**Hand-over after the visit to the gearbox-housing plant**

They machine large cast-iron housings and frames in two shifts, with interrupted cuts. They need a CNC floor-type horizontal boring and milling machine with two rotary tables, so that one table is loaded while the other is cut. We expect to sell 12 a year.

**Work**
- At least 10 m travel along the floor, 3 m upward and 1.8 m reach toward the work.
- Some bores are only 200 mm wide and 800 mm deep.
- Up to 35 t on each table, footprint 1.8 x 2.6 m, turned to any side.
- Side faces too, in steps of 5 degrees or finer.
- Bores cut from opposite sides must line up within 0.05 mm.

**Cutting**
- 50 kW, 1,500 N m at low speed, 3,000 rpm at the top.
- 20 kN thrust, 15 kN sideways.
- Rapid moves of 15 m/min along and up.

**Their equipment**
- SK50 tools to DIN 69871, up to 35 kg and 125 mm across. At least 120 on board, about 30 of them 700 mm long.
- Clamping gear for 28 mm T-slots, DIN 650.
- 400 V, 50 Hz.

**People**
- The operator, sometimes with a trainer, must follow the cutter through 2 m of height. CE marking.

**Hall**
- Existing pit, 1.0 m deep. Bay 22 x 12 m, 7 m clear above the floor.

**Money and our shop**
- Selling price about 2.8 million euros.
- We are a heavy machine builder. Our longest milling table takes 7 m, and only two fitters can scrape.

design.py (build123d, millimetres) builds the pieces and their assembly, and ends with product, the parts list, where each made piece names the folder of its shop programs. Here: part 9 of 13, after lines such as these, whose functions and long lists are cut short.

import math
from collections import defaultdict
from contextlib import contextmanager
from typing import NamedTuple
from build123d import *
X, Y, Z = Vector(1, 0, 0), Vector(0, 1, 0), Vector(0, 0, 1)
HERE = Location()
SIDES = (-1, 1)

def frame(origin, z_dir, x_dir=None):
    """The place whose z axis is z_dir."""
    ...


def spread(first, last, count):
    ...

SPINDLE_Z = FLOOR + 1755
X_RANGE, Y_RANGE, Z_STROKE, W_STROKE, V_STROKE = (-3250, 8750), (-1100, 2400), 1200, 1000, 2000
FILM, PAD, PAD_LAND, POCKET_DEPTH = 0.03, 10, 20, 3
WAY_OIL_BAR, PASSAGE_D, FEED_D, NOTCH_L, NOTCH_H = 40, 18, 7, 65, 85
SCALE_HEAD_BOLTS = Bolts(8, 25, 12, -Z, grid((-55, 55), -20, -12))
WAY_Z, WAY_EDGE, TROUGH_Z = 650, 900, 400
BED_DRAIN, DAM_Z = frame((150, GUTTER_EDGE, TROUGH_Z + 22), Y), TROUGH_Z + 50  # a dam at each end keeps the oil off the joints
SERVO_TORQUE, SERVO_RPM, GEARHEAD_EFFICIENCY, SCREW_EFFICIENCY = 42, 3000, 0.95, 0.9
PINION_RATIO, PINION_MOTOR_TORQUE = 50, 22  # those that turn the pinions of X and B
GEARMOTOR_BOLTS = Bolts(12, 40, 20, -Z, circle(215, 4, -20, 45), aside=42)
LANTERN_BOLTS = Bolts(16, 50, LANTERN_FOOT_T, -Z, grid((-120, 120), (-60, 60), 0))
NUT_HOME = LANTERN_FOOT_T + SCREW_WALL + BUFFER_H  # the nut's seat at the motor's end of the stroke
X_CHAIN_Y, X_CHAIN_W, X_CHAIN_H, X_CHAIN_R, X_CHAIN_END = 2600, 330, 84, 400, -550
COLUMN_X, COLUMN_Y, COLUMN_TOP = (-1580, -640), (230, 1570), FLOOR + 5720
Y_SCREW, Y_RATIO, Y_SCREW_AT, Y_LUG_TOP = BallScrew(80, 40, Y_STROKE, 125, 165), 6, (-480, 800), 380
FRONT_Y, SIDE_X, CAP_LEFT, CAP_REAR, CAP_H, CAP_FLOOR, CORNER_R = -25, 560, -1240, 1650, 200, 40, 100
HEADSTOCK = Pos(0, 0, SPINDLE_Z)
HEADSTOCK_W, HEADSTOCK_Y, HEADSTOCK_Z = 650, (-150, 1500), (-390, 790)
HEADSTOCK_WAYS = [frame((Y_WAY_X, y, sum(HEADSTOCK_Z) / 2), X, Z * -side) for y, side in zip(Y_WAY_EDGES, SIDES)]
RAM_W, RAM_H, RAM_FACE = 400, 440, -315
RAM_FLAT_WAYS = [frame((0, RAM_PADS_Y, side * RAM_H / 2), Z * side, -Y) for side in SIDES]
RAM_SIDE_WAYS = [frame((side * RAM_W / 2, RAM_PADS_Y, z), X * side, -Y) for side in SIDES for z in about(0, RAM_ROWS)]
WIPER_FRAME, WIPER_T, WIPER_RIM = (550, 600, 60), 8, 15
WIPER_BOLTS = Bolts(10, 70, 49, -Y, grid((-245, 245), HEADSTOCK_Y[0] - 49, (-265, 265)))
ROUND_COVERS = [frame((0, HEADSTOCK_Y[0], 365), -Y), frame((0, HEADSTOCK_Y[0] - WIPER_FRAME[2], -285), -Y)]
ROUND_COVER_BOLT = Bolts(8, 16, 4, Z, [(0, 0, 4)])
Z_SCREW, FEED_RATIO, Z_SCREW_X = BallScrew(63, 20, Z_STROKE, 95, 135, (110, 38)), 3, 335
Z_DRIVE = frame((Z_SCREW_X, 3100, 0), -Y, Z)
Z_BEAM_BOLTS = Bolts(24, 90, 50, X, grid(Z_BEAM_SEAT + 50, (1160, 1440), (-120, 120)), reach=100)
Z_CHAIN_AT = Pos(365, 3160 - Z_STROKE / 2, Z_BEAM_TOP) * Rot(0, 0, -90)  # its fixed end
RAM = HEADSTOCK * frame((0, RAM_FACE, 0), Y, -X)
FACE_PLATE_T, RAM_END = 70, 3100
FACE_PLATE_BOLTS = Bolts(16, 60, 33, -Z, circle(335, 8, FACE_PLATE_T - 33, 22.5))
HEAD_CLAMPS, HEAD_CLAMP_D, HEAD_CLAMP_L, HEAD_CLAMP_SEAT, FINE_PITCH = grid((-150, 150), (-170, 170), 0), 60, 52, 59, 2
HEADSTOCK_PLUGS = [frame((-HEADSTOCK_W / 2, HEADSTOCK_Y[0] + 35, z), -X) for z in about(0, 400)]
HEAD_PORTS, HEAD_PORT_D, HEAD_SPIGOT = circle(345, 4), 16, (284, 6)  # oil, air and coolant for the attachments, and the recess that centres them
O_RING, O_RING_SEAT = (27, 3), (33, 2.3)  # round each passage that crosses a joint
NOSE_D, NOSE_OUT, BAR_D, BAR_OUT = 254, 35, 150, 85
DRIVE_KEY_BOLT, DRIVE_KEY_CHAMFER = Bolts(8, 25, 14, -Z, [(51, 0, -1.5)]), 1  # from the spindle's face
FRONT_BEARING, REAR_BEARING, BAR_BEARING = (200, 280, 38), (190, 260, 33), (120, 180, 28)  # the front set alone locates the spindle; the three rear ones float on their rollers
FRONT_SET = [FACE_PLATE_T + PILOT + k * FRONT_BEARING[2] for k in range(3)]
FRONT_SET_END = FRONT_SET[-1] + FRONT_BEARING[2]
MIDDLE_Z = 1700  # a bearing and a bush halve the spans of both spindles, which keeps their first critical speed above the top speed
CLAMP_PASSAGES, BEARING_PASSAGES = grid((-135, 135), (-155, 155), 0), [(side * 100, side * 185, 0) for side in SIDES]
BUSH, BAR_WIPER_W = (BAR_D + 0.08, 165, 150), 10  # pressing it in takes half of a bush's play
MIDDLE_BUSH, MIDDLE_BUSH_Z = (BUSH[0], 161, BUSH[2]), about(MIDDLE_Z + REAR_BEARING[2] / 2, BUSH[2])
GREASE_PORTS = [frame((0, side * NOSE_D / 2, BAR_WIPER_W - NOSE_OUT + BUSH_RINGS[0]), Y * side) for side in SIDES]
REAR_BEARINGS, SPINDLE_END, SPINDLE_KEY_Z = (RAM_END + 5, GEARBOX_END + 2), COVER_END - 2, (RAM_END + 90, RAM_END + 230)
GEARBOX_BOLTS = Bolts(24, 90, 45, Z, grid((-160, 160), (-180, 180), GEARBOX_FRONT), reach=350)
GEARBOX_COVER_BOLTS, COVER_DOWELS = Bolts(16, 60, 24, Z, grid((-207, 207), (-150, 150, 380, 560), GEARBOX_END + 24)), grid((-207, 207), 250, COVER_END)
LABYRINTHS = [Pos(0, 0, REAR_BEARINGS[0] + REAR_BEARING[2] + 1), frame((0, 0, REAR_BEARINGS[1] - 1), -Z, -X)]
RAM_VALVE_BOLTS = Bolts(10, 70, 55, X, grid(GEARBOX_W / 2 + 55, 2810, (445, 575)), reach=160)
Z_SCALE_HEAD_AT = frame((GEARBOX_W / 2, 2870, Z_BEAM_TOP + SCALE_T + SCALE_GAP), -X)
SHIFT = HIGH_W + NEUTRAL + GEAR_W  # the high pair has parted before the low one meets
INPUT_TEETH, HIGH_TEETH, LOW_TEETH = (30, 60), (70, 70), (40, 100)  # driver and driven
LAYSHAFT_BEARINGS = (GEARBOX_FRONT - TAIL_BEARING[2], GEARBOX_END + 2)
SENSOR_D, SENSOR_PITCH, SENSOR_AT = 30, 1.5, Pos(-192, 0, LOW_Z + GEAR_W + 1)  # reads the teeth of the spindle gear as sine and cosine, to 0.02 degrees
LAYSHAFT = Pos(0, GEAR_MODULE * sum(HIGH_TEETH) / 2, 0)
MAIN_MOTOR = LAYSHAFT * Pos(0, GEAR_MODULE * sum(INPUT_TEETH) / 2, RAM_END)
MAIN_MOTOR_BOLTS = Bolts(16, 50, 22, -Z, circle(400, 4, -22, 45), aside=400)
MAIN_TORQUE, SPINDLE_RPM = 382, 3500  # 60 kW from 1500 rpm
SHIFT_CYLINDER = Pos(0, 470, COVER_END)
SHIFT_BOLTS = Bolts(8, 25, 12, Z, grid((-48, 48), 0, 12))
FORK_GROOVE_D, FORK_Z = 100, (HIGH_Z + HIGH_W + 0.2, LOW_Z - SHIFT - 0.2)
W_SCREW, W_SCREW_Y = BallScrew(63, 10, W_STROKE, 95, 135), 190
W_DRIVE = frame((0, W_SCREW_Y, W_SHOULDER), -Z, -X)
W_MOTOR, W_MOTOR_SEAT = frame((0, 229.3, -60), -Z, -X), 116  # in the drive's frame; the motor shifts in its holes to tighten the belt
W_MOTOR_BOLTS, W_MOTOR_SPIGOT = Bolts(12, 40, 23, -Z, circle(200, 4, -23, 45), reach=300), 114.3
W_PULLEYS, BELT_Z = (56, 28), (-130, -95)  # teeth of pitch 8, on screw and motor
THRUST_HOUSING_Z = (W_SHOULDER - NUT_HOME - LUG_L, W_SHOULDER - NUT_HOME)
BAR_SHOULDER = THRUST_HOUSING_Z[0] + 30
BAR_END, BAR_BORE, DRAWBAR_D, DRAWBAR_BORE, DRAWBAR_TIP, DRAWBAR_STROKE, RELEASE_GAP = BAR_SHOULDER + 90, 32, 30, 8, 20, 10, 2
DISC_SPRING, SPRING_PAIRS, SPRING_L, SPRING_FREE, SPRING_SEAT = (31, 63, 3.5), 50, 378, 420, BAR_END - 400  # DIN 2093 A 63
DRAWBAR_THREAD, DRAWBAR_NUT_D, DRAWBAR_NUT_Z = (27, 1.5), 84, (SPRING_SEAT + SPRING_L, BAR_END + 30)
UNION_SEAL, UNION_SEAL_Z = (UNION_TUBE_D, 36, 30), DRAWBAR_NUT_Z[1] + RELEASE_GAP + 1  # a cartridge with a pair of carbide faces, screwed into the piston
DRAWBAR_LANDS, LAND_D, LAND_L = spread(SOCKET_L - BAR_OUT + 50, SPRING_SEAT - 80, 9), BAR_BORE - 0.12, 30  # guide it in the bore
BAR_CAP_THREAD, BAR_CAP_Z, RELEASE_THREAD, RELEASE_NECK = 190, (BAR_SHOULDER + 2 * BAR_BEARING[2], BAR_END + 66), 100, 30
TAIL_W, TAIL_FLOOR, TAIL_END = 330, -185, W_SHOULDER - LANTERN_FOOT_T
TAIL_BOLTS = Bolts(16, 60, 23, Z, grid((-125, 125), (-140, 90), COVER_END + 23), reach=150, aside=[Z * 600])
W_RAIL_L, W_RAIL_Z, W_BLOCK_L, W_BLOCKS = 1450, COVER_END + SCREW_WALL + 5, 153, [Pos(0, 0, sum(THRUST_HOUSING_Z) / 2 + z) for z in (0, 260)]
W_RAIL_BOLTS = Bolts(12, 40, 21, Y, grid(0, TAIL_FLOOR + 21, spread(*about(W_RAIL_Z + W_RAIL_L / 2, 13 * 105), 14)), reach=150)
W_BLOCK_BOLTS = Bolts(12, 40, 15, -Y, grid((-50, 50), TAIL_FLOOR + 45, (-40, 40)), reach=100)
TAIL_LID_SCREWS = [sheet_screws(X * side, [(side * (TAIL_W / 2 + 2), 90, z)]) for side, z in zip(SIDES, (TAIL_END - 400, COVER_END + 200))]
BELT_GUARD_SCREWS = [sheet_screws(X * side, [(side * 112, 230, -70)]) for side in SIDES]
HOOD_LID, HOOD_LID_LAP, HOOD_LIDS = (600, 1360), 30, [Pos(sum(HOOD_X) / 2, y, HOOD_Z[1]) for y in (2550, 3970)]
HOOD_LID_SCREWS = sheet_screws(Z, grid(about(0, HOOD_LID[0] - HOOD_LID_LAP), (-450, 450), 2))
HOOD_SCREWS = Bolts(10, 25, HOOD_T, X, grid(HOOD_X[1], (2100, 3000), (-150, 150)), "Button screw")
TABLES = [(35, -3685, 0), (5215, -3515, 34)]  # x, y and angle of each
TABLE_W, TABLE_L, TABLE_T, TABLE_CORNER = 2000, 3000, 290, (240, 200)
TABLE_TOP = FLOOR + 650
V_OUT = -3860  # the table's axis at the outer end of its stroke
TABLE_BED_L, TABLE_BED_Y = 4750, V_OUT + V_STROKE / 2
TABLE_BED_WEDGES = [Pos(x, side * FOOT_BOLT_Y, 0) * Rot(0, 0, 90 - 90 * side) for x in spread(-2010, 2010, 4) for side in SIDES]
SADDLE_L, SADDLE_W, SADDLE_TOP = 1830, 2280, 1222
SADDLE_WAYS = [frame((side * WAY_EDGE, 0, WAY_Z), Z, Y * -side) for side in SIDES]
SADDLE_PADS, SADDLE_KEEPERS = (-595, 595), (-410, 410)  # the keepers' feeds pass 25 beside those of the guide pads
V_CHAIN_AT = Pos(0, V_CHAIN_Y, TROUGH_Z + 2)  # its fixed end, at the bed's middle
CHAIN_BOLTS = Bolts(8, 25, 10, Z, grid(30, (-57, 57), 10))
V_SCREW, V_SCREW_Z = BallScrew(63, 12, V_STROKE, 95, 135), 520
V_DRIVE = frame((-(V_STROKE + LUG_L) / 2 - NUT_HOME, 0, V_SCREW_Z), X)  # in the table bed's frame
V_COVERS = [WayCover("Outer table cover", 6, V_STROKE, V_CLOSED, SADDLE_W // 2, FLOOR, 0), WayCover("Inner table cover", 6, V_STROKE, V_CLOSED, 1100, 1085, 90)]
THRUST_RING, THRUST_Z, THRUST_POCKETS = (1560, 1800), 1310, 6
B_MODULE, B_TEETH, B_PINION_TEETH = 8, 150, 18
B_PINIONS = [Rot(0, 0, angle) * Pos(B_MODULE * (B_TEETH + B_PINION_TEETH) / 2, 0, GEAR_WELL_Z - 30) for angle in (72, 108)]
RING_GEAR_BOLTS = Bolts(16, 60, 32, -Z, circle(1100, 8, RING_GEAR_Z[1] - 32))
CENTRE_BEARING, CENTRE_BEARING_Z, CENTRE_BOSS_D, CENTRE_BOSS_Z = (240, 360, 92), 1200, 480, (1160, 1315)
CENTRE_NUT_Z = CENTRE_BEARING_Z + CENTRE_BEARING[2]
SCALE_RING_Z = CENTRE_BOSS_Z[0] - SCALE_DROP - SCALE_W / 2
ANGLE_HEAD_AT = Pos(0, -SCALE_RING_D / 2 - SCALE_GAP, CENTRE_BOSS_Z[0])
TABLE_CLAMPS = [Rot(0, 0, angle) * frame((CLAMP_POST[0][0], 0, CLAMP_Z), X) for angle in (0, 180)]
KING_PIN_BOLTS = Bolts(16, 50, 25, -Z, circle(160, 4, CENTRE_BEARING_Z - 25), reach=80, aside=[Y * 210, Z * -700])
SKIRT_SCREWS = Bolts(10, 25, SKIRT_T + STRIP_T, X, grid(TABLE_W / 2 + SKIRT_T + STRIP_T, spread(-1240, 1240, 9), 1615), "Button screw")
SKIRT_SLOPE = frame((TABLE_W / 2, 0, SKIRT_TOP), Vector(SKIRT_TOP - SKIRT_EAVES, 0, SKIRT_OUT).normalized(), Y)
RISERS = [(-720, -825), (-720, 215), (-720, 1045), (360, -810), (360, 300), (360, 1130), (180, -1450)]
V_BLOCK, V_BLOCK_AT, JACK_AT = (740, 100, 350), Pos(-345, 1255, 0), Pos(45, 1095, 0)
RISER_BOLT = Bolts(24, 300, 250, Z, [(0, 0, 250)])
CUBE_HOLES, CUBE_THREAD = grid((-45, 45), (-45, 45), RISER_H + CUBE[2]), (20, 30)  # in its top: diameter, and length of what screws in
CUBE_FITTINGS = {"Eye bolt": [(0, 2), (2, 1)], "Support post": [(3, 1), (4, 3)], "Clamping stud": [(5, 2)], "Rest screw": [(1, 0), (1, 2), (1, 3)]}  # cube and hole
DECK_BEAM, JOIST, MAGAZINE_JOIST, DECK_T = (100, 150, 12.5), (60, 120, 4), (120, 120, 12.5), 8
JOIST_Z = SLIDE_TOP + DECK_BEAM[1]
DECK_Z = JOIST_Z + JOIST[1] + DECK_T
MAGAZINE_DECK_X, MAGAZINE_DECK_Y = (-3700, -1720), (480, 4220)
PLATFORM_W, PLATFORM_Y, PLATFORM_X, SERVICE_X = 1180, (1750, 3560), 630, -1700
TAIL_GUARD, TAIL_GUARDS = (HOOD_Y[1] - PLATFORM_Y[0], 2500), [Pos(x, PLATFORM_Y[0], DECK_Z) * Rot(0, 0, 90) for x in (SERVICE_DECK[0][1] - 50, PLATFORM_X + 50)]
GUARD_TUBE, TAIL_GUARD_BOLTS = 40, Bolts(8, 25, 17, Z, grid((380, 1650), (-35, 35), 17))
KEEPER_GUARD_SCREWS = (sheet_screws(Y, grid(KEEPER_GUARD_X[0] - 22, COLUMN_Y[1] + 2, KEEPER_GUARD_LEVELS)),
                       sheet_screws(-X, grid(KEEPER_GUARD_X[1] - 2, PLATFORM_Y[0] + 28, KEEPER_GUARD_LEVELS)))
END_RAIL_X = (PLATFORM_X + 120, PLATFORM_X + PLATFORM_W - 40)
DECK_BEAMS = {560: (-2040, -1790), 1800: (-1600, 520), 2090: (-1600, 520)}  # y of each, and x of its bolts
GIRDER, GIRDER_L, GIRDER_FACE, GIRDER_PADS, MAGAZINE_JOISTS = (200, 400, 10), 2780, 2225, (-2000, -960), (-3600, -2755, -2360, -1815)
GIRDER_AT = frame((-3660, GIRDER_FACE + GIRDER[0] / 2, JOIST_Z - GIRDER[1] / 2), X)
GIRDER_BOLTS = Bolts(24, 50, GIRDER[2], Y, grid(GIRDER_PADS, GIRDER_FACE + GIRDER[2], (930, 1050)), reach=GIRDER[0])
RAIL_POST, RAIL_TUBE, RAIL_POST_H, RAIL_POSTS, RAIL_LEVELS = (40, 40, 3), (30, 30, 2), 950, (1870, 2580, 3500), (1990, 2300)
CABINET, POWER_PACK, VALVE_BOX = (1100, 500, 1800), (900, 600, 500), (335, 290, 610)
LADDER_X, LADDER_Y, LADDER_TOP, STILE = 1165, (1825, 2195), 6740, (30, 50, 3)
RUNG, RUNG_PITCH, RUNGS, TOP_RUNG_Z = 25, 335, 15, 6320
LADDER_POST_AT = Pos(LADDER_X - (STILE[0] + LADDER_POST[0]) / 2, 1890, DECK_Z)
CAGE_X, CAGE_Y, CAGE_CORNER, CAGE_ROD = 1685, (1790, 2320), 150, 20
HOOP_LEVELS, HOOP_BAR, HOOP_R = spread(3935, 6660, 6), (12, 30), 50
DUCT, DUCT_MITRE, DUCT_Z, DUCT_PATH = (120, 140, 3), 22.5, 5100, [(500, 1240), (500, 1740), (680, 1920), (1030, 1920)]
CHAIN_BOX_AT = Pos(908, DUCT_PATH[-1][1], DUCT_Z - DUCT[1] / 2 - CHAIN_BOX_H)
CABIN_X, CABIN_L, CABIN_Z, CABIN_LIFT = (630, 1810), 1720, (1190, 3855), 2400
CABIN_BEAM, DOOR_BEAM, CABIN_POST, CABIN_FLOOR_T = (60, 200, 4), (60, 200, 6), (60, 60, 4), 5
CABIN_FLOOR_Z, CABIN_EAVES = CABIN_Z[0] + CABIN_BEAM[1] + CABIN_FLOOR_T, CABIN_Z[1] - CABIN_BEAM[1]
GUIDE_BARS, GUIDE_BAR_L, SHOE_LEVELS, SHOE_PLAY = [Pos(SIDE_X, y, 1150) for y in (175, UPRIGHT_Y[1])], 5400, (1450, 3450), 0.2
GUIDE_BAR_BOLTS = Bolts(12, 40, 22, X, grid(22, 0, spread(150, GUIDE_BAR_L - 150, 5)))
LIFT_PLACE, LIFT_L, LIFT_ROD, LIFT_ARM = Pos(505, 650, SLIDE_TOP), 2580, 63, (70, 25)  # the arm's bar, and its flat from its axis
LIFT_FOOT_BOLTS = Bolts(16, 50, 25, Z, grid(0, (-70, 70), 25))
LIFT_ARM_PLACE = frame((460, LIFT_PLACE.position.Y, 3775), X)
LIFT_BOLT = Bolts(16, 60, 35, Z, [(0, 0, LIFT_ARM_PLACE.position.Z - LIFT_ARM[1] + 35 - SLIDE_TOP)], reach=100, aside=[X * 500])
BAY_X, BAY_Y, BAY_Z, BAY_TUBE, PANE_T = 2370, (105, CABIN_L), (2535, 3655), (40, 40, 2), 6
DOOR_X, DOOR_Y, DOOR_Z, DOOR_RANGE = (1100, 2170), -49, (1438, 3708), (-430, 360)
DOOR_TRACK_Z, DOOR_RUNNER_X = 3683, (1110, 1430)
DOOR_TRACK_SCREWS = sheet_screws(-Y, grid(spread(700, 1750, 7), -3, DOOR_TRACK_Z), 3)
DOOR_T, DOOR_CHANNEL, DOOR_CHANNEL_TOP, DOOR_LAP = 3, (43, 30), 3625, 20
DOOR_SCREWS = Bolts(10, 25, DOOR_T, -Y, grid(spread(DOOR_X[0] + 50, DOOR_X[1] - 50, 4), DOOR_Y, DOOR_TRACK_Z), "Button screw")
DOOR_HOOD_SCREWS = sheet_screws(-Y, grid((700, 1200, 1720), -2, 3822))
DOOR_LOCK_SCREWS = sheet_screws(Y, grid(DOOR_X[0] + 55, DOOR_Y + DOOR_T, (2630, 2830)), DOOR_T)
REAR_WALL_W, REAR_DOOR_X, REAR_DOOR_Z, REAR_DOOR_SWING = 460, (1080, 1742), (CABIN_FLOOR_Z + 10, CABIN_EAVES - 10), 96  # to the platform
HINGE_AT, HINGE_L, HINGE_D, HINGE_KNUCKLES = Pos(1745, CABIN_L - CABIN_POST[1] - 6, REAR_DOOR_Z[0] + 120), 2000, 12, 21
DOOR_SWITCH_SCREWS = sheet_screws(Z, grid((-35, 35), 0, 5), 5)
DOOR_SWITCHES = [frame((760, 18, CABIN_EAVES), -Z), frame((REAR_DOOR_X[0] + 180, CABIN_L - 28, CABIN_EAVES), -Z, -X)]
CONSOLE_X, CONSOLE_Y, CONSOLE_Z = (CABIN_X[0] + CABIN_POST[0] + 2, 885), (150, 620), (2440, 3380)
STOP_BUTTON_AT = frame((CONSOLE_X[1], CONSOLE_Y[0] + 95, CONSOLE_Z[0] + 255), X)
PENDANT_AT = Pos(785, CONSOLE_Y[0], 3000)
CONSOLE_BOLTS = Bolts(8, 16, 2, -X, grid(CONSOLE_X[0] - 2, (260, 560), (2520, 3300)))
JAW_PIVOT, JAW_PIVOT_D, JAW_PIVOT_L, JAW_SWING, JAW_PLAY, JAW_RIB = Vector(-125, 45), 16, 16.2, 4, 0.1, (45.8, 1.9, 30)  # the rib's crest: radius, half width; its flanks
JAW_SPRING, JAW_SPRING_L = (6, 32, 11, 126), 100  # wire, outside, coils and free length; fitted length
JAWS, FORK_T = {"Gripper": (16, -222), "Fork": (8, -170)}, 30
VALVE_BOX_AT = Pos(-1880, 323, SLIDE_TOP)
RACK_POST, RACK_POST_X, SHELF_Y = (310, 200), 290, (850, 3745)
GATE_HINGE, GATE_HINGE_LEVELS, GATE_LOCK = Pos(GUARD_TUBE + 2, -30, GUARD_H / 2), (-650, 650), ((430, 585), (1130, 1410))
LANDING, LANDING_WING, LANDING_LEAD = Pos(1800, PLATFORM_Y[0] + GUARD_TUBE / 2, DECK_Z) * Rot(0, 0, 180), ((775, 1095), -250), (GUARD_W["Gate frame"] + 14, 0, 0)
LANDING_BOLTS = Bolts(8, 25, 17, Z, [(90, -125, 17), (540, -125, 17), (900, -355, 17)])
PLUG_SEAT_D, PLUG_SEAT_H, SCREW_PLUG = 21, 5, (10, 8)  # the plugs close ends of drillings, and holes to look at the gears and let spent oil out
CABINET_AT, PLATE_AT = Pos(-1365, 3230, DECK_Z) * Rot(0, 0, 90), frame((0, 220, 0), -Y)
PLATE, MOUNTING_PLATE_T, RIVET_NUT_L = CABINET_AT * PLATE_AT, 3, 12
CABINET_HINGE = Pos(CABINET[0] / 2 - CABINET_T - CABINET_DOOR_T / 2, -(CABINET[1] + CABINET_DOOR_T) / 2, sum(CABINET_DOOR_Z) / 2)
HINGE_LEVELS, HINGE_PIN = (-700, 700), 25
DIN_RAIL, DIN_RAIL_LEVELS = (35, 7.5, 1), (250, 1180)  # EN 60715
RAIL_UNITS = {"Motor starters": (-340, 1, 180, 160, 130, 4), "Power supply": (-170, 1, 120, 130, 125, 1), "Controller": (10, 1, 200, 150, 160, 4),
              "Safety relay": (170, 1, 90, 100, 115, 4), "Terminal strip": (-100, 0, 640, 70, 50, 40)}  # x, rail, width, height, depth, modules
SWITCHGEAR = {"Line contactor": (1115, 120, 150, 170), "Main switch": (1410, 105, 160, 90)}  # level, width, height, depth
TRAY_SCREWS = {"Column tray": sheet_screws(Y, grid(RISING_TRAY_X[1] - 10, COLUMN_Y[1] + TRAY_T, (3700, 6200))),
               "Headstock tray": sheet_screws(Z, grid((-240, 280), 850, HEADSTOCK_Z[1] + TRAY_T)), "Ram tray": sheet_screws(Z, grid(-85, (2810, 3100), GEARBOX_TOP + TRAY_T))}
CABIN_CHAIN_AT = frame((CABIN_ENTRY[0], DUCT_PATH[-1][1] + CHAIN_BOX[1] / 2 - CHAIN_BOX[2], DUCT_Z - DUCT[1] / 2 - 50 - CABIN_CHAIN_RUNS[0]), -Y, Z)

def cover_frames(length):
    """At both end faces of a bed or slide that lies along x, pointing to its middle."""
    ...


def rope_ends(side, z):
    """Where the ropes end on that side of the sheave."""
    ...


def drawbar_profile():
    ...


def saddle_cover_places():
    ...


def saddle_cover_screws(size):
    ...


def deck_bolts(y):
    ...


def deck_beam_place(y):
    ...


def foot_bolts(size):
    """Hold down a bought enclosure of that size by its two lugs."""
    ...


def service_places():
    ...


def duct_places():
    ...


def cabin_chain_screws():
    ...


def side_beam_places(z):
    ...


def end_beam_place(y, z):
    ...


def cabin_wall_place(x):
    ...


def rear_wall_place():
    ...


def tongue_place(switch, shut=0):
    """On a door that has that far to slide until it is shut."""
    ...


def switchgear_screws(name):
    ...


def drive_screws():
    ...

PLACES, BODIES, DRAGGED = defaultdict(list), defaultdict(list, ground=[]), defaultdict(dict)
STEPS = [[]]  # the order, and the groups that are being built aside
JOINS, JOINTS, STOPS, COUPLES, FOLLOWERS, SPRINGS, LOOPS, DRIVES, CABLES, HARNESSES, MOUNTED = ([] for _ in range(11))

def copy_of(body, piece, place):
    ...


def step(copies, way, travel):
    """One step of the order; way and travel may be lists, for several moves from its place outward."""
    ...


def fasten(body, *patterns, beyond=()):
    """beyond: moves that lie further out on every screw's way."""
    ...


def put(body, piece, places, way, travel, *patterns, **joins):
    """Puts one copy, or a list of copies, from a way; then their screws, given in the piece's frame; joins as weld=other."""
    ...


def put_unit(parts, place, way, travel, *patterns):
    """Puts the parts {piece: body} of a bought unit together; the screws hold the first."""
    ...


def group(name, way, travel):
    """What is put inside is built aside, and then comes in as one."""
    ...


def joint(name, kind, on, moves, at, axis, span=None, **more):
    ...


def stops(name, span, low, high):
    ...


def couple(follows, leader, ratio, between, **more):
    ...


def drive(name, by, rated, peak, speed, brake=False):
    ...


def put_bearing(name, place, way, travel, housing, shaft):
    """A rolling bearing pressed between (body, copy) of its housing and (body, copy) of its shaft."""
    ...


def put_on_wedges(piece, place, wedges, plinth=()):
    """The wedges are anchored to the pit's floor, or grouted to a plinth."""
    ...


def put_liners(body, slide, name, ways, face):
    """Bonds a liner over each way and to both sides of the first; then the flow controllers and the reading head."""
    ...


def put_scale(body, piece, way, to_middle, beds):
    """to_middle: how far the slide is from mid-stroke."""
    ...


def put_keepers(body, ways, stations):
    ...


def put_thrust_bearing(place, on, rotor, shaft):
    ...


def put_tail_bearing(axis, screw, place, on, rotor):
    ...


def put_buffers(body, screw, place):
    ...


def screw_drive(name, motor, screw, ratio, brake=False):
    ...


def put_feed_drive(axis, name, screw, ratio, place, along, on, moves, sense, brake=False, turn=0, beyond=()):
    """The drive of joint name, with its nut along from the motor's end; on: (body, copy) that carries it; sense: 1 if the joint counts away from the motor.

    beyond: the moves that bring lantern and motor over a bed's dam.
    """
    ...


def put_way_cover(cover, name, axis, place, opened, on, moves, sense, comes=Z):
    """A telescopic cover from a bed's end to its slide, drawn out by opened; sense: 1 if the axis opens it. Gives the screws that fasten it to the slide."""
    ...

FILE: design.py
def erect_headstock():
    ways = [HEADSTOCK * way for way in HEADSTOCK_WAYS]
    with group("headstock", X, 700):
        headstock = put("headstock", "Headstock", HEADSTOCK, Z, 100)
        put_liners("headstock", headstock, "Headstock", ways, (HEADSTOCK_Z[0] - HEADSTOCK_Z[1]) / 2)
        for piece, seats in (("Ram liner", RAM_FLAT_WAYS), ("Ram side liner", RAM_SIDE_WAYS)):
            put("headstock", piece, [HEADSTOCK * way for way in seats], -Y, 1800, glue=headstock)
        put("headstock", "Ram wiper", RAM * Pos(0, 0, HEADSTOCK_Y[1] - WIPER_T - RAM_FACE), Y, 400, glue=headstock)
        put_plugs("headstock", *(HEADSTOCK * place * Pos(0, 0, -PLUG_SEAT_H) for place in HEADSTOCK_PLUGS))
        put("headstock", "Rope end", [HEADSTOCK * Pos(at) for at in rope_ends(-1, Y_LUG_TOP)], Z, 100)
    put_keepers("headstock", ways, [0])
    return headstock


def erect_gearbox(spindle):
    gearbox = put("ram", "Gearbox", RAM, Y, 2000, GEARBOX_BOLTS)
    put_bearing("Rear bearing", RAM * Pos(0, 0, REAR_BEARINGS[0]), Y, 2000, ("ram", gearbox), ("spindle", spindle))
    put("ram", "Labyrinth ring", RAM * LABYRINTHS[0], Y, 2000, press=gearbox)
    for place in (RAM, RAM * Rot(0, 0, 180)):
        put("spindle", "Spindle key", place, [place.x_axis.direction, Y], [50, 500], press=spindle)
    lay = RAM * LAYSHAFT
    with group("layshaft", Y, 600):
        shaft = put("layshaft", "Layshaft", lay, Y, 100)
        wheel = put("layshaft", "Input gear", lay, -Y, 150, press=shaft)
        put_bearing("Bearing 210", lay * Pos(0, 0, LAYSHAFT_BEARINGS[0]), -Y, 100, ("ram", gearbox), ("layshaft", shaft))
    with group("change gears", Y, 2000):
        gear = put("spindle", "Spindle gear", RAM, Y, 100, press=spindle)
        cluster = put("sliding gear", "Sliding gear", lay, Z, 200)
        put("fork", "Shift fork", lay, Z, 200)
    put_bearing("Bearing 210", lay * Pos(0, 0, LAYSHAFT_BEARINGS[1]), Y, 100, ("ram", "Gearbox cover-1"), ("layshaft", shaft))
    with group("gearbox cover", Y, 1500):
        cover = put("ram", "Gearbox cover", RAM, Y, 100)
        put("ram", "Labyrinth ring", RAM * LABYRINTHS[1], -Y, 100, press=cover)
        put("ram", "Cover seal", RAM, -Y, 100)
    put("ram", "Dowel", [RAM * frame(at, -Z) for at in COVER_DOWELS], Y, 100, press=gearbox)
    fasten("ram", GEARBOX_COVER_BOLTS.at(RAM))
    put_bearing("Rear bearing", RAM * Pos(0, 0, REAR_BEARINGS[1]), Y, 1500, ("ram", cover), ("spindle", spindle))
    shifter = put_unit({"Shift cylinder": "ram", "Shift rod": "fork"}, RAM * SHIFT_CYLINDER, Y, 400, SHIFT_BOLTS)
    put("ram", "Spindle sensor", RAM * SENSOR_AT, Y, 1500)
    with group("main motor", -Y, 200):
        motor = put_unit({"Main motor case": "ram", "Main motor shaft": "main motor"}, RAM * MAIN_MOTOR, Y, 100)
        pinion = put("main motor", "Input pinion", RAM * MAIN_MOTOR, Y, 150, press=motor[1])
    fasten("ram", MAIN_MOTOR_BOLTS.at(RAM * MAIN_MOTOR))
    groove = (lay * Pos(0, 0, sum(FORK_Z) / 2)).position
    joint("layshaft", "hinge", "ram", "layshaft", groove, Y)
    joint("main motor", "hinge", "ram", "main motor", (RAM * MAIN_MOTOR).position, Y)
    joint("range shift", "slide", "ram", "fork", (RAM * SHIFT_CYLINDER).position, Y, (0, SHIFT))
    joint("sliding gear", "slide", "layshaft", "sliding gear", groove, Y, (0, SHIFT))
    LOOPS.append({"between": ["fork", "sliding gear"], "type": "slot", "along": list(Z), "at": list(groove), "axis": list(Y)})
    stops("range shift", (0, SHIFT), shifter, shifter)
    couple("layshaft", "spindle", -HIGH_TEETH[1] / HIGH_TEETH[0], (cluster, gear))
    couple("main motor", "layshaft", -INPUT_TEETH[1] / INPUT_TEETH[0], (pinion, wheel))
    torque = MAIN_TORQUE * INPUT_TEETH[1] / INPUT_TEETH[0] * GEARHEAD_EFFICIENCY
    drive("spindle", motor, torque, 1.4 * torque, 6 * SPINDLE_RPM)
    drive("range shift", shifter, 3500, 5000, 50)


def erect_tool_clamp(bar):
    with group("drawbar", -Y, 5000):
        drawbar = put("drawbar", "Drawbar", RAM, Z, 100)
        put("drawbar", "O-ring", RAM * Pos(0, 0, DRAWBAR_LANDS[0]), -Y, 150)
        put("drawbar", "Coolant tube", RAM * Pos(0, 0, drawbar_profile()[0][1]), -Y, 100, press=drawbar)
        collet, _ = put_unit({"Tool collet": "drawbar", "Collet fingers": "drawbar"}, RAM * Pos(0, 0, -BAR_OUT), -Y, 100)
    seat, top = (RAM * Pos(0, 0, z) for z in (SPRING_SEAT, DRAWBAR_NUT_Z[0]))
    SPRINGS.append({"copy": put("boring spindle", "Spring stack", seat, Y, 700), "from": ["boring spindle", list(seat.position)], "to": ["drawbar", list(top.position)]})
    nut = put("drawbar", "Drawbar nut", RAM, Y, 300)
    put("thrust housing", "Bar bearing cap", RAM, Y, 300)
    place, stroke = RAM * Pos(0, 0, BAR_CAP_Z[1]), (0, DRAWBAR_STROKE + RELEASE_GAP)
    with group("release cylinder", Y, 300):
        unit = put_unit({"Release cylinder": "thrust housing", "Release piston": "release piston"}, place, Y, 100)
        put("release piston", "Rotary seal", RAM * Pos(0, 0, UNION_SEAL_Z), -Y, 50)
    joint("tool release", "slide", "thrust housing", "release piston", place.position + Y * 40, -Y, stroke)
    joint("drawbar", "slide", "boring spindle", "drawbar", top.position, -Y, (0, DRAWBAR_STROKE))
    stops("tool release", stroke, unit, unit)
    stops("drawbar", (0, DRAWBAR_STROKE), (collet, bar), (nut, bar))
    FOLLOWERS.append({"joint": "drawbar", "between": [nut, unit[1]], "toward": -1})
    drive("tool release", unit, 49000, 55000, 40)


def erect_tail(bar):
    place, rotor = RAM * W_DRIVE, "w axis screw"
    with group("tail", Y, 1500):
        tail = put("ram", "Tail housing", RAM, Z, 100)
        buffers = put_buffers("ram", W_SCREW, place)
        put_tail_bearing("W", W_SCREW, place, ("ram", tail), rotor)
        put("ram", "W rail", RAM, Y, 1500, W_RAIL_BOLTS)
        put("thrust housing", "W block", [RAM * seat for seat in W_BLOCKS], Y, 500)
        housing = put("thrust housing", "Thrust housing", RAM, [-Y, Z], [350, 600], *(W_BLOCK_BOLTS.at(seat) for seat in W_BLOCKS))
    fasten("ram", TAIL_BOLTS.at(RAM))
    for k in range(2):
        put_bearing("Bar bearing", RAM * Pos(0, 0, BAR_SHOULDER + k * BAR_BEARING[2]), Y, 400, ("thrust housing", housing), ("boring spindle", bar))
    put("boring spindle", "Lock nut M120", RAM * Pos(0, 0, BAR_SHOULDER + 2 * BAR_BEARING[2]), Y, 400)
    erect_tool_clamp(bar)
    home = place * Pos(0, 0, NUT_HOME)
    shaft, nut = step([copy_of(rotor, "W ball screw", place), copy_of("thrust housing", "W ball nut", home)], Y, 1500)
    fasten("thrust housing", W_SCREW.nut_bolts._replace(reach=300).at(home))
    put("ram", "Tail lid", RAM, Y, 1500, *TAIL_LID_SCREWS)
    put("ram", "W motor bracket", place, Y, 300, LANTERN_BOLTS)
    put_thrust_bearing(place, "ram", rotor, shaft)
    motor = put_unit({"W motor case": "ram", "W motor shaft": "w motor"}, place * W_MOTOR, -Y, 200, W_MOTOR_BOLTS)
    with group("belt drive", Y, 200):
        wheels = step([copy_of(rotor, "Screw pulley", place), copy_of("w motor", "Motor pulley", place * Pos(0, W_MOTOR.position.Y, 0))], Y, 100)
        belt = copy_of("ram", "W belt", place)
        STEPS[-1].append({"put": [belt], "in_place": "wound"})
    JOINS.extend([[wheels[0], shaft, "press"], [wheels[1], motor[1], "press"]])
    put("ram", "Belt guard", place, Y, 200, *BELT_GUARD_SCREWS)
    joint("w axis", "slide", "ram", "thrust housing", (RAM * Pos(0, TAIL_FLOOR + 30, sum(THRUST_HOUSING_Z) / 2)).position, -Y, (0, W_STROKE))
    joint("boring spindle", "slide", "spindle", "boring spindle", RAM.position, -Y, (0, W_STROKE))
    LOOPS.append({"between": ["boring spindle", "thrust housing"], "at": list((RAM * Pos(0, 0, BAR_SHOULDER + BAR_BEARING[2])).position), "axis": list(Y)})
    stops("w axis", (0, W_STROKE), (housing, buffers[0]), (housing, buffers[1]))
    joint(rotor, "hinge", "ram", rotor, place.position, -Y)
    joint("w motor", "hinge", "ram", "w motor", (place * W_MOTOR).position, -Y)
    couple(rotor, "w axis", -360 / W_SCREW.lead, (shaft, nut), unit=True)
    COUPLES.append({"follows": "w motor", "drive": rotor, "between": wheels[::-1], "belt": belt})
    screw_drive("w axis", motor, W_SCREW, W_PULLEYS[0] / W_PULLEYS[1])


def erect_ram(headstock):
    ram = put("ram", "Ram", RAM, Y, 2200)
    joint("z axis", "slide", "headstock", "ram", (0, sum(HEADSTOCK_Y) / 2, SPINDLE_Z), -Y, (0, Z_STROKE))
    joint("spindle", "hinge", "ram", "spindle", RAM.position + Y * FRONT_SET_END, Y)
    with group("hollow spindle", -Y, 3700):
        spindle = put("spindle", "Hollow spindle", RAM, Z, 100)
        put("spindle", "Middle bush", RAM * Pos(0, 0, MIDDLE_BUSH_Z[0]), -Y, 2000, press=spindle)
        for start in (BAR_WIPER_W + BUSH[2] - NOSE_OUT, BAR_WIPER_W - NOSE_OUT):
            put("spindle", "Spindle bush", RAM * Pos(0, 0, start), -Y, 400, press=spindle)
        put("spindle", "Middle bush", RAM * Pos(0, 0, SPINDLE_END - BUSH[2]), Y, 400, press=spindle)
        put_plugs("spindle", *(RAM * place * Pos(0, 0, -1) for place in GREASE_PORTS))
        put("spindle", "Bar wiper", RAM * Pos(0, 0, -NOSE_OUT), -Y, 100, press=spindle)
        for z in FRONT_SET:
            put_bearing("Front bearing", RAM * Pos(0, 0, z), Y, 3600, ("ram", ram), ("spindle", spindle))
        put("spindle", "Lock nut M200", RAM * Pos(0, 0, FRONT_SET_END), Y, 3600)
        put_bearing("Rear bearing", RAM * Pos(0, 0, MIDDLE_Z), Y, 2000, ("ram", ram), ("spindle", spindle))
    with group("face plate", -Y, 200):
        put("ram", "Ram face plate", RAM, -Y, 100)
        put("ram", "O-ring", [RAM * Pos(x, y, FACE_PLATE_T - O_RING_SEAT[1] / 2) for x, y, _ in HEAD_PORTS + CLAMP_PASSAGES], Y, 20)
    fasten("ram", FACE_PLATE_BOLTS.at(RAM))
    put("ram", "Head clamp", [RAM * Pos(seat) for seat in HEAD_CLAMPS], -Y, 100)
    bar = put("boring spindle", "Boring spindle", RAM, -Y, 5000)
    put("boring spindle", "Drive key", [RAM * Pos(0, 0, -BAR_OUT) * Rot(0, 0, angle) for angle in (0, 180)], -Y, 50, DRIVE_KEY_BOLT)
    holder = put("headstock", "Wiper frame", HEADSTOCK, -Y, 400, WIPER_BOLTS)
    put("headstock", "Ram wiper", RAM * Pos(0, 0, HEADSTOCK_Y[0] - WIPER_FRAME[2] - RAM_FACE), -Y, 400, glue=holder)
    put("headstock", "Round cover", [HEADSTOCK * place for place in ROUND_COVERS], -Y, 300, ROUND_COVER_BOLT)
    erect_gearbox(spindle)
    erect_tail(bar)
    with group("z beam", X, 400):
        beam = put("headstock", "Z beam", HEADSTOCK, X, 100)
        buffers = put_buffers("headstock", Z_SCREW, HEADSTOCK * Z_DRIVE)
    fasten("headstock", Z_BEAM_BOLTS.at(HEADSTOCK))
    stops("z axis", (0, Z_STROKE), ("Gearbox-1", buffers[0]), ("Gearbox-1", buffers[1]))
    put_feed_drive("Z", "z axis", Z_SCREW, FEED_RATIO, HEADSTOCK * Z_DRIVE, 0, ("headstock", beam), "ram", 1, turn=-90)
    put("headstock", "Z scale", HEADSTOCK * Pos(0, -Z_STROKE / 2, 0) * Z_SCALE_HEAD_AT, [Z, X], [5, 400], glue=beam)
    put("ram", "Scale head", HEADSTOCK * Z_SCALE_HEAD_AT, X, 400, SCALE_HEAD_BOLTS._replace(reach=250))
    put("headstock", "Headstock tray", HEADSTOCK, Z, 750, TRAY_SCREWS["Headstock tray"])
    put("ram", "Ram valves", HEADSTOCK, X, 300, RAM_VALVE_BOLTS)
    put("headstock", "Z drag chain", HEADSTOCK * Z_CHAIN_AT, X, 300, CHAIN_BOLTS)
    put("ram", "Ram tray", HEADSTOCK, Z, 300, TRAY_SCREWS["Ram tray"])

def erect_table(number, x, y, angle):
    saddle_body, top_body, v_axis, b_axis = (f"{word} {number}" for word in ("saddle", "table", "v axis", "b axis"))
    bed_place, place = Pos(x, TABLE_BED_Y, 0) * Rot(0, 0, 90), Pos(x, y, 0)
    turned_place, ways, inward = place * Rot(0, 0, angle), [place * way for way in SADDLE_WAYS], y - V_OUT
    bed = put_on_wedges("Table bed", bed_place, TABLE_BED_WEDGES)
    buffers = put_buffers("ground", V_SCREW, bed_place * V_DRIVE)
    put_scale("ground", "V scale", ways[1], Y * (TABLE_BED_Y - y), bed)
    put("ground", f"Table chain {number}", bed_place * V_CHAIN_AT, Z, 400, CHAIN_BOLTS)
    outer_end, inner_end = (bed_place * end for end in cover_frames(TABLE_BED_L))
    inner_screws = put_way_cover(V_COVERS[1], f"inner {number}", v_axis, inner_end, V_STROKE - inward, "ground", saddle_body, -1)
    pinions, motors = [], []
    with group(saddle_body, Z, 1000):
        saddle = put(saddle_body, "Table saddle", place, Z, 100)
        put_liners(saddle_body, saddle, "Saddle", ways, NOTCH_L - SADDLE_L / 2)
        put(saddle_body, "Thrust ring", place * Pos(0, 0, THRUST_Z - PAD), Z, 150, glue=saddle)
        for letter, seat in zip("ab", B_PINIONS):
            rotor, meshed = f"pinion {number}{letter}", place * seat * Rot(0, 0, -angle * B_TEETH / B_PINION_TEETH)
            motors.append(step([copy_of(saddle_body, "Pinion gearmotor case", place * seat * Rot(0, 0, 90)), copy_of(rotor, "Pinion gearmotor shaft", meshed)], -Z, 700))
            fasten(saddle_body, GEARMOTOR_BOLTS.at(place * seat))
            pinions.append((rotor, put(rotor, "Table pinion", meshed, Z, 100, press=motors[-1][1]), meshed.position))
        for seat in TABLE_CLAMPS:
            put(saddle_body, "Table clamp", place * seat, seat.z_axis.direction, 200, press=saddle)
        for size, seat in saddle_cover_places():
            put(saddle_body, f"Saddle cover {size}", place * seat, Z, 600, saddle_cover_screws(size))
        put_bearing("Centre bearing", place * Pos(0, 0, CENTRE_BEARING_Z), Z, 200, (saddle_body, saddle), (top_body, f"Table top-{number}"))
        put(saddle_body, "Centre ring nut", place * Pos(0, 0, CENTRE_NUT_Z), Z, 100)
        with group(top_body, Z, 400):
            put(top_body, "Table top", turned_place, Z, 100)
            gear = put(top_body, "Ring gear", turned_place, -Z, 150, RING_GEAR_BOLTS)
        with group(f"king pin cap {number}", [-Z, Y, -Z], [100, 210, 700]):
            cap = put(top_body, "King pin cap", turned_place, Z, 100)
            put(top_body, "Scale ring", place * Pos(0, 0, SCALE_RING_Z), -Z, 50, press=cap)
        fasten(top_body, KING_PIN_BOLTS.at(turned_place))
        put(saddle_body, "Scale head", place * ANGLE_HEAD_AT, -Z, 700, SCALE_HEAD_BOLTS)
    fasten(saddle_body, inner_screws._replace(reach=900))
    put_keepers(saddle_body, ways, SADDLE_KEEPERS)
    span = (-inward, V_STROKE - inward)
    joint(v_axis, "slide", "ground", saddle_body, (x, y, WAY_Z), Y, span)
    stops(v_axis, span, (saddle, buffers[0]), (saddle, buffers[1]))
    put_feed_drive("V", v_axis, V_SCREW, FEED_RATIO, bed_place * V_DRIVE, inward, ("ground", bed), saddle_body, 1, turn=90, beyond=[Z * (DAM_Z - TROUGH_Z)])
    fasten(saddle_body, put_way_cover(V_COVERS[0], f"outer {number}", v_axis, outer_end, inward, "ground", saddle_body, 1, -Y))
    joint(b_axis, "hinge", saddle_body, top_body, (x, y, THRUST_Z), Z)
    for rotor, pinion, at in pinions:
        joint(rotor, "hinge", saddle_body, rotor, at, Z)
        couple(rotor, b_axis, -B_TEETH / B_PINION_TEETH, (pinion, gear))
    torque = PINION_MOTOR_TORQUE * PINION_RATIO * GEARHEAD_EFFICIENCY * B_TEETH / B_PINION_TEETH  # one pinion drives, the other holds against the play
    drive(b_axis, motors[0], torque, 2 * torque, 12)
    for side in (0, 180):
        seat = turned_place * Rot(0, 0, side)
        out = seat.x_axis.direction
        with group(f"skirt {number} {side}", out, 300):
            skirt = put(top_body, "Table skirt", seat, Z, 100)
            put(top_body, "Skirt lid", seat * SKIRT_SLOPE, out, 100, weld=skirt)
        put(top_body, "Skirt strip", seat, out, 50, SKIRT_SCREWS)


def erect_tables():
    for number, table in enumerate(TABLES, 1):
        erect_table(number, *table)
    middle = Pos(*TABLES[0][:2], TABLE_TOP)
    places = [middle * Pos(x, y, 0) for x, y in RISERS]
    put("table 1", "T nut", places, -Y, TABLE_L)
    put("table 1", "Riser", places, Z, 100)
    put("table 1", "Grid cube", places, Z, 100, RISER_BOLT)
    for piece, holes in CUBE_FITTINGS.items():
        put("table 1", piece, [places[cube] * Pos(CUBE_HOLES[hole]) for cube, hole in holes], Z, 60)
    for piece, place in (("V block", V_BLOCK_AT), ("Work support", JACK_AT)):
        put("table 1", piece, middle * place, Z, 600, rests="Table top-1")


def put_gate(name, posts, place, way, travel, bolts):
    gate = put_unit({posts: "column", "Gate": name}, place, way, travel, bolts)
    joint(name, "hinge", "column", name, (place * GATE_HINGE).position, -Z, (0, 90), holds_by="hand")
    stops(name, (0, 90), gate, gate)


def erect_decks():
    beams = []
    for y in DECK_BEAMS:
        beams.append(put("column", "Deck beam" if y > COLUMN_Y[1] else "Front deck beam", deck_beam_place(y), Z, 300))
        fasten("column", deck_bolts(y))
    put("column", "Hose tray", HERE, [Z, Y], [160, 1200], weld=beams[1])
    put("column", "Column tray", HERE, [Z, Y], [115, 1700], TRAY_SCREWS["Column tray"], weld=[*beams[1:], "Top tray-1"])
    level = JOIST_Z + JOIST[1] / 2
    put("column", "Valve box", VALVE_BOX_AT, -Y, 600, foot_bolts(VALVE_BOX))
    girder = put("column", "Rack girder", GIRDER_AT, -X, 1500)
    fasten("column", GIRDER_BOLTS)
    joists = put("column", "Magazine joist", [frame((x, MAGAZINE_DECK_Y[0], level), Y) for x in MAGAZINE_JOISTS], Z, 300, weld=[*beams, girder])
    put("column", "Magazine deck", HERE, Z, 300, weld=joists)
    for x, name in ((SERVICE_X, "Service"), (PLATFORM_X, "Platform")):
        joists = put("column", f"{name} joist", [frame((x + u, PLATFORM_Y[0], level), Y) for u in (30, PLATFORM_W - 30)], Z, 300, weld=beams[1:])
        platform = put("column", f"{name} deck", HERE, Z, 300, weld=joists)
    JOINS.append(["Service joist-1", girder, "weld"])
    put("column", "Stair", HERE, Y, 300, weld=["Service joist-1", "Service joist-2"])
    with group("chain driver", X, 600):
        driver = put("column", "Chain driver", frame((X_CHAIN_END, X_CHAIN_Y, JOIST_Z), -Z), Z, 100)
        tray = put("column", "Feeder tray", HERE, -Z, 400, weld=driver)
    JOINS.extend([name, "Service joist-2", "weld"] for name in (driver, tray))
    edge = PLATFORM_X + PLATFORM_W
    put("column", "Platform gusset", Pos(edge, 0, 0), X, 100, weld=[joists[1], *beams[1:]])
    posts = put("column", "Rail post", [Pos(edge - 20, y, DECK_Z) for y in RAIL_POSTS], Z, 100, weld=platform)
    put("column", "Hand rail", [frame((edge + RAIL_TUBE[0] / 2, PLATFORM_Y[0], z), Y) for z in RAIL_LEVELS], X, 100, weld=posts)
    inner = put("column", "Rail post", Pos(END_RAIL_X[0] - RAIL_POST[0] / 2, RAIL_POSTS[-1], DECK_Z), Z, 100, weld=platform)
    put("column", "End rail", [frame((END_RAIL_X[0], RAIL_POSTS[-1], z), X) for z in RAIL_LEVELS], Y, 200, weld=[inner, posts[-1]])
    put("column", "Power pack", service_places()[0], Z, 300, foot_bolts(POWER_PACK))
    erect_cabinet()
    put_gate("landing gate", "Landing frame", LANDING, Z, 2600, LANDING_BOLTS)
    erect_ladder(platform)


def erect_cabinet():
    with group("cabinet", Z, 300):
        cabinet = put("column", "Cabinet", CABINET_AT, Z, 100)
        put("column", "Drives", PLATE, X, 600, drive_screws())
        for name in SWITCHGEAR:
            put("column", name, PLATE, X, 600, switchgear_screws(name))
        for name, (x, rail, *_) in RAIL_UNITS.items():
            put("column", name, PLATE * Pos(x, DIN_RAIL_LEVELS[rail], 0), X, 600, snap=cabinet)
    fasten("column", foot_bolts(CABINET).at(CABINET_AT))


def close_up():
    """The tail hood, its guards, the toe board and the cabinet's doors go on after the wiring."""
    with group("tail hood", Y, 3400):
        hood = put("headstock", "Tail hood", HEADSTOCK, Z, 100)
        put("headstock", "Tail hood floor", HEADSTOCK, -Z, 100, weld=hood)
    fasten("headstock", HOOD_SCREWS.at(HEADSTOCK))
    put("headstock", "Hood lid", [HEADSTOCK * place for place in HOOD_LIDS], Z, 100, HOOD_LID_SCREWS)
    put("column", "Tail guard", TAIL_GUARDS, [Z, Y], [1050, 3000], TAIL_GUARD_BOLTS)
    put("column", "Keeper guard", HERE, [Z, Y], [1050, 3200], *KEEPER_GUARD_SCREWS)
    put("column", "Toe board", frame((PLATFORM_X + PLATFORM_W, PLATFORM_Y[0], DECK_Z + 45), X), X, 100, weld=[f"Rail post-{k}" for k, _ in enumerate(RAIL_POSTS, 1)])
    x, y, z = CABINET_HINGE.position
    for side, name in zip(SIDES, ("left cabinet door", "right cabinet door")):
        place = CABINET_AT * Pos(side * x, y, z)
        pair = (put(name, name.capitalize(), place, [Z, X], [HINGE_PIN + 2, 100]), "Cabinet-1")
        joint(name, "hinge", "column", name, place.position, Z * side, (0, 90), holds_by="hand", lifts_off=True)
        stops(name, (0, 90), pair, pair)


def erect_ladder(platform):
    post = put("column", "Ladder post", LADDER_POST_AT, Z, 100, weld=platform)
    stiles = put("column", "Stile", [Pos(LADDER_X, y, DECK_Z) for y in LADDER_Y], Y, 100, weld=platform)
    JOINS.append([stiles[0], post, "weld"])
    put("column", "Rung", [frame((LADDER_X, LADDER_Y[0] + STILE[1] / 2, TOP_RUNG_Z - RUNG_PITCH * k), Y) for k in range(RUNGS)], X, 100, weld=stiles)
    hoops = put("column", "Cage hoop", [Pos(0, 0, z) for z in HOOP_LEVELS], Y, 100, weld=stiles[1])
    off = 6 + CAGE_ROD / 2
    put("column", "Cage bar", [Pos(x, CAGE_Y[1] + off, 0) for x in (1285, 1495)], Y, 100, weld=hoops)
    put("column", "Cage bar", [Pos(CAGE_X + off, y, 0) for y in spread(CAGE_Y[0] + 10, 2130, 3)], X, 100, weld=hoops)
    put("column", "Cage roof", Pos(0, 0, HOOP_LEVELS[-1] + 15), Z, 200, weld=hoops[-1])
    duct = "Rear upright-1"
    for letter, (place, _) in zip("abc", duct_places()):
        duct = put("column", f"Cable duct {letter}", place, Z, 200, weld=duct)
    JOINS.append([duct, post, "weld"])
    gusset = frame((DUCT_PATH[0][0] + 4, DUCT_PATH[0][1] + RACK_POST[0] / 2 - 5, DUCT_Z - DUCT[1] / 2 + 5), X, Y)
    put("column", "Post rib", gusset, -Z, 100, weld=["Rear upright-1", "Cable duct a-1"])
    put("column", "Chain box", CHAIN_BOX_AT, -Z, 200, weld=duct)
    put("column", "Cabin chain", CABIN_CHAIN_AT, [-Z, Y, -X, Y], [300, 30, 320, 600])
    fasten("column", cabin_chain_screws())


def put_beam_frame(z, side, way, *onto):
    """Four beams round the cabin's plan, with their undersides at z."""
    half, joined = CABIN_BEAM[0] / 2, [{"weld": posts} for posts in onto] or [{}, {}]
    near = put("cabin", "Door beam", end_beam_place(half, z) * Rot(0, 0, 0 if onto else 180), way, 300, **joined[0])
    sides = put("cabin", side, side_beam_places(z), way, 300, weld=near)
    far = put("cabin", "Door beam", end_beam_place(CABIN_L - half, z), way, 300, weld=sides + joined[1].get("weld", []))
    for beam, y in ((near, half), (far, CABIN_L - half)):
        put("cabin", "Beam cap", end_beam_place(y, z) * Pos(0, 0, CABIN_X[1] - CABIN_X[0] - 3), X, 50, weld=beam)
    return [near, *sides, far]


def erect_bay(wall):
    half, start = BAY_TUBE[0] / 2, CABIN_X[1]
    ends, levels = (BAY_Y[0] + half, BAY_Y[1] - half), (BAY_Z[0] + half, BAY_Z[1] - half)
    shorts = [put("cabin", "Bay short rail", [frame((start, y, z), X) for z in levels], X, 100, weld=wall) for y in ends]
    posts = [put("cabin", "Bay post", Pos(BAY_X - half, y, BAY_Z[0]), X, 100, weld=rails) for y, rails in zip(ends, shorts)]
    longs = put("cabin", "Bay long rail", [frame((BAY_X - half, ends[0] + half, z), Y) for z in levels], X, 100, weld=posts)
    sheets = [put("cabin", "Bay sheet", Pos(start, BAY_Y[0], z), X, 700, weld=rail) for z, rail in zip((BAY_Z[0] - 2, BAY_Z[1]), longs)]
    put("cabin", "Bay strut", [Pos(0, y, 0) for y in ends], X, 700, weld=[wall, sheets[0]])
    put("cabin", "Bay side pane", frame((BAY_X - 14, ends[0] + half, levels[0] + half), X), X, 100, glue=posts + longs)
    for y, rails, way in zip(ends, shorts, (-Y, Y)):
        put("cabin", "Bay end pane", frame((start, y + PANE_T / 2, levels[0] + half), -Y), way, 100, glue=rails)


def erect_cabin():
    put("column", "Guide bar", GUIDE_BARS, X, 100, GUIDE_BAR_BOLTS)
    with group("lift", X, 300):  # with its hose screwed on
        lift = put_unit({"Lift cylinder": "column", "Lift rod": "cabin"}, LIFT_PLACE, Z, 100)
    fasten("column", LIFT_FOOT_BOLTS.at(LIFT_PLACE))
    (left, right), half = CABIN_X, CABIN_POST[0] / 2
    with group("cabin", Z, 5800):
        base = put_beam_frame(CABIN_Z[0], "Cabin side beam", Z)
        floor = put("cabin", "Cabin plate", Pos(left, 0, CABIN_FLOOR_Z - CABIN_FLOOR_T), Z, 100, weld=base)
        corners = [put("cabin", "Cabin post", [Pos(x, y, CABIN_FLOOR_Z) for x in (left + half, right - 2 - half)], Z, 100, weld=floor) for y in (half, CABIN_L - half)]
        carriers = put("cabin", "Cabin post", [Pos(left + half, bar.position.Y, CABIN_FLOOR_Z) for bar in GUIDE_BARS], Z, 100, weld=floor)
        top = put_beam_frame(CABIN_EAVES, "Lift beam", Z, *corners)
        for bar, post in zip(GUIDE_BARS, carriers):
            JOINS.append([post, top[1], "weld"])
            put("cabin", "Guide shoe", [Pos(SIDE_X, bar.position.Y, z) for z in SHOE_LEVELS], -X, 100, weld=post)
        put("cabin", "Cabin left wall", cabin_wall_place(CONSOLE_X[0] - 2), -Y, 1900, weld=carriers)
        wall = put("cabin", "Cabin right wall", frame((right - 2, 0, CABIN_FLOOR_Z), X), X, 100, weld=[corners[0][1], corners[1][1], floor])
        put("cabin", "Cabin rear wall", rear_wall_place(), Y, 100, weld=corners[1][0])
        put("cabin", "Cabin duct", HERE, [X, -Y], [5, 50], glue=["Cabin left wall-1", "Cabin rear wall-1"])
        put("cabin", "Cabin plate", Pos(left, 0, CABIN_Z[1]), Z, 100, weld=top)
        with group("rear door", [-Y, -X, -Y], [100, 100, CABIN_L]):
            leaf = put("rear door", "Rear door", HERE, Y, 100)
            put("rear door", "Door tongue", tongue_place(DOOR_SWITCHES[1]), Y, 50, weld=leaf)
            hinge = put_unit({"Post hinge leaf": "cabin", "Door hinge leaf": "rear door"}, HINGE_AT, -Y, 50)
        JOINS.extend([[hinge[0], corners[1][1], "weld"], [hinge[1], leaf, "weld"]])
        put("cabin", "Door sill", HERE, -Y, 100, weld=base[0])
        erect_bay(wall)
        for place, way in zip(DOOR_SWITCHES, (-Y, Y)):
            put("cabin", "Door switch", place, way, 200, DOOR_SWITCH_SCREWS._replace(aside=[way * 200]))
        console, _ = step([copy_of("cabin", *part) for part in (("Console", HERE), ("Stop button", STOP_BUTTON_AT))], -Y, 900)
        fasten("cabin", CONSOLE_BOLTS)
    put("cabin", "Lift arm", LIFT_ARM_PLACE, X, 1400, weld=top[1:3])
    fasten("cabin", LIFT_BOLT.at(LIFT_PLACE))
    joint("cabin lift", "slide", "column", "cabin", (SIDE_X + 25, LIFT_PLACE.position.Y, sum(SHOE_LEVELS) / 2), Z, (0, CABIN_LIFT))
    stops("cabin lift", (0, CABIN_LIFT), lift, lift)
    push = 10 * math.pi * LIFT_ROD ** 2 / 4  # at 100 bar
    drive("cabin lift", lift, push, 1.3 * push, 100, brake=True)
    put("cabin", "Pendant", PENDANT_AT, [Z, -Y], [40, 400], rests=console)
    track = put_unit({"Door track": "cabin", "Door runner": "door"}, HERE, -Y, 100, DOOR_TRACK_SCREWS)
    with group("door", [Z, -Y], [2 * DOOR_LAP, 300]):
        door = put("door", "Cabin door", HERE, -Y, 100)
        put("door", "Door tongue", tongue_place(DOOR_SWITCHES[0], DOOR_RANGE[0]), Y, 50, weld=door)
        pane = put("door", "Door pane", HERE, -Y, 100)
        put("door", "Window gasket", HERE, -Y, 100, glue=[door, pane])
        put("door", "Door lock", HERE, -Y, 100, DOOR_LOCK_SCREWS)
    STEPS[-1][-1]["turn"] = {"at": [0, DOOR_Y, DOOR_Z[0]], "axis": list(X), "angle": 3}  # its foot goes in first
    fasten("door", DOOR_SCREWS)
    put("cabin", "Door hood", HERE, -Y, 200, DOOR_HOOD_SCREWS)
    joint("door", "slide", "cabin", "door", (sum(DOOR_RUNNER_X) / 2, -13, DOOR_TRACK_Z), X, DOOR_RANGE, holds_by="hand")
    stops("door", DOOR_RANGE, track, track)
    joint("rear door", "hinge", "cabin", "rear door", HINGE_AT.position + Z * HINGE_L / 2, Z, (0, REAR_DOOR_SWING), holds_by="hand")
    stops("rear door", (0, REAR_DOOR_SWING), (leaf, "Cabin rear wall-1"), (leaf, wall))


def put_jaws(kind, body, holder, place):
    """A pair of jaws that lie on the side of their holder toward which the place's z axis points."""
    up, out, ends = place.z_axis.direction, place.x_axis.direction, []
    for side in SIDES:
        name, pivot = f"{kind.lower()} jaw {len(PLACES[kind + ' jaw']) + 1}", place * Pos(JAW_PIVOT.X, side * JAW_PIVOT.Y, 0)
        jaw = put(name, f"{kind} jaw", place * Rot(90 - 90 * side, 0, 0), up, 20)
        put(body, "Jaw pivot", pivot * Pos(0, 0, JAWS[kind][0] / 2 + JAW_PLAY - JAW_PIVOT_L), up, 50)
        joint(name, "hinge", body, name, pivot.position, up * side, (0, JAW_SWING), holds_by="load")
        STOPS.append({"joint": name, "at": 0, "between": [jaw, holder]})
        ends.append([name, list((place * Pos(JAWS[kind][1], side * JAW_SPRING_L / 2, 0)).position)])
    spring = put(ends[0][0], "Jaw spring", frame(ends[0][1], up.cross(out), out), up, 60)
    SPRINGS.append({"copy": spring, "from": ends[0], "to": ends[1]})
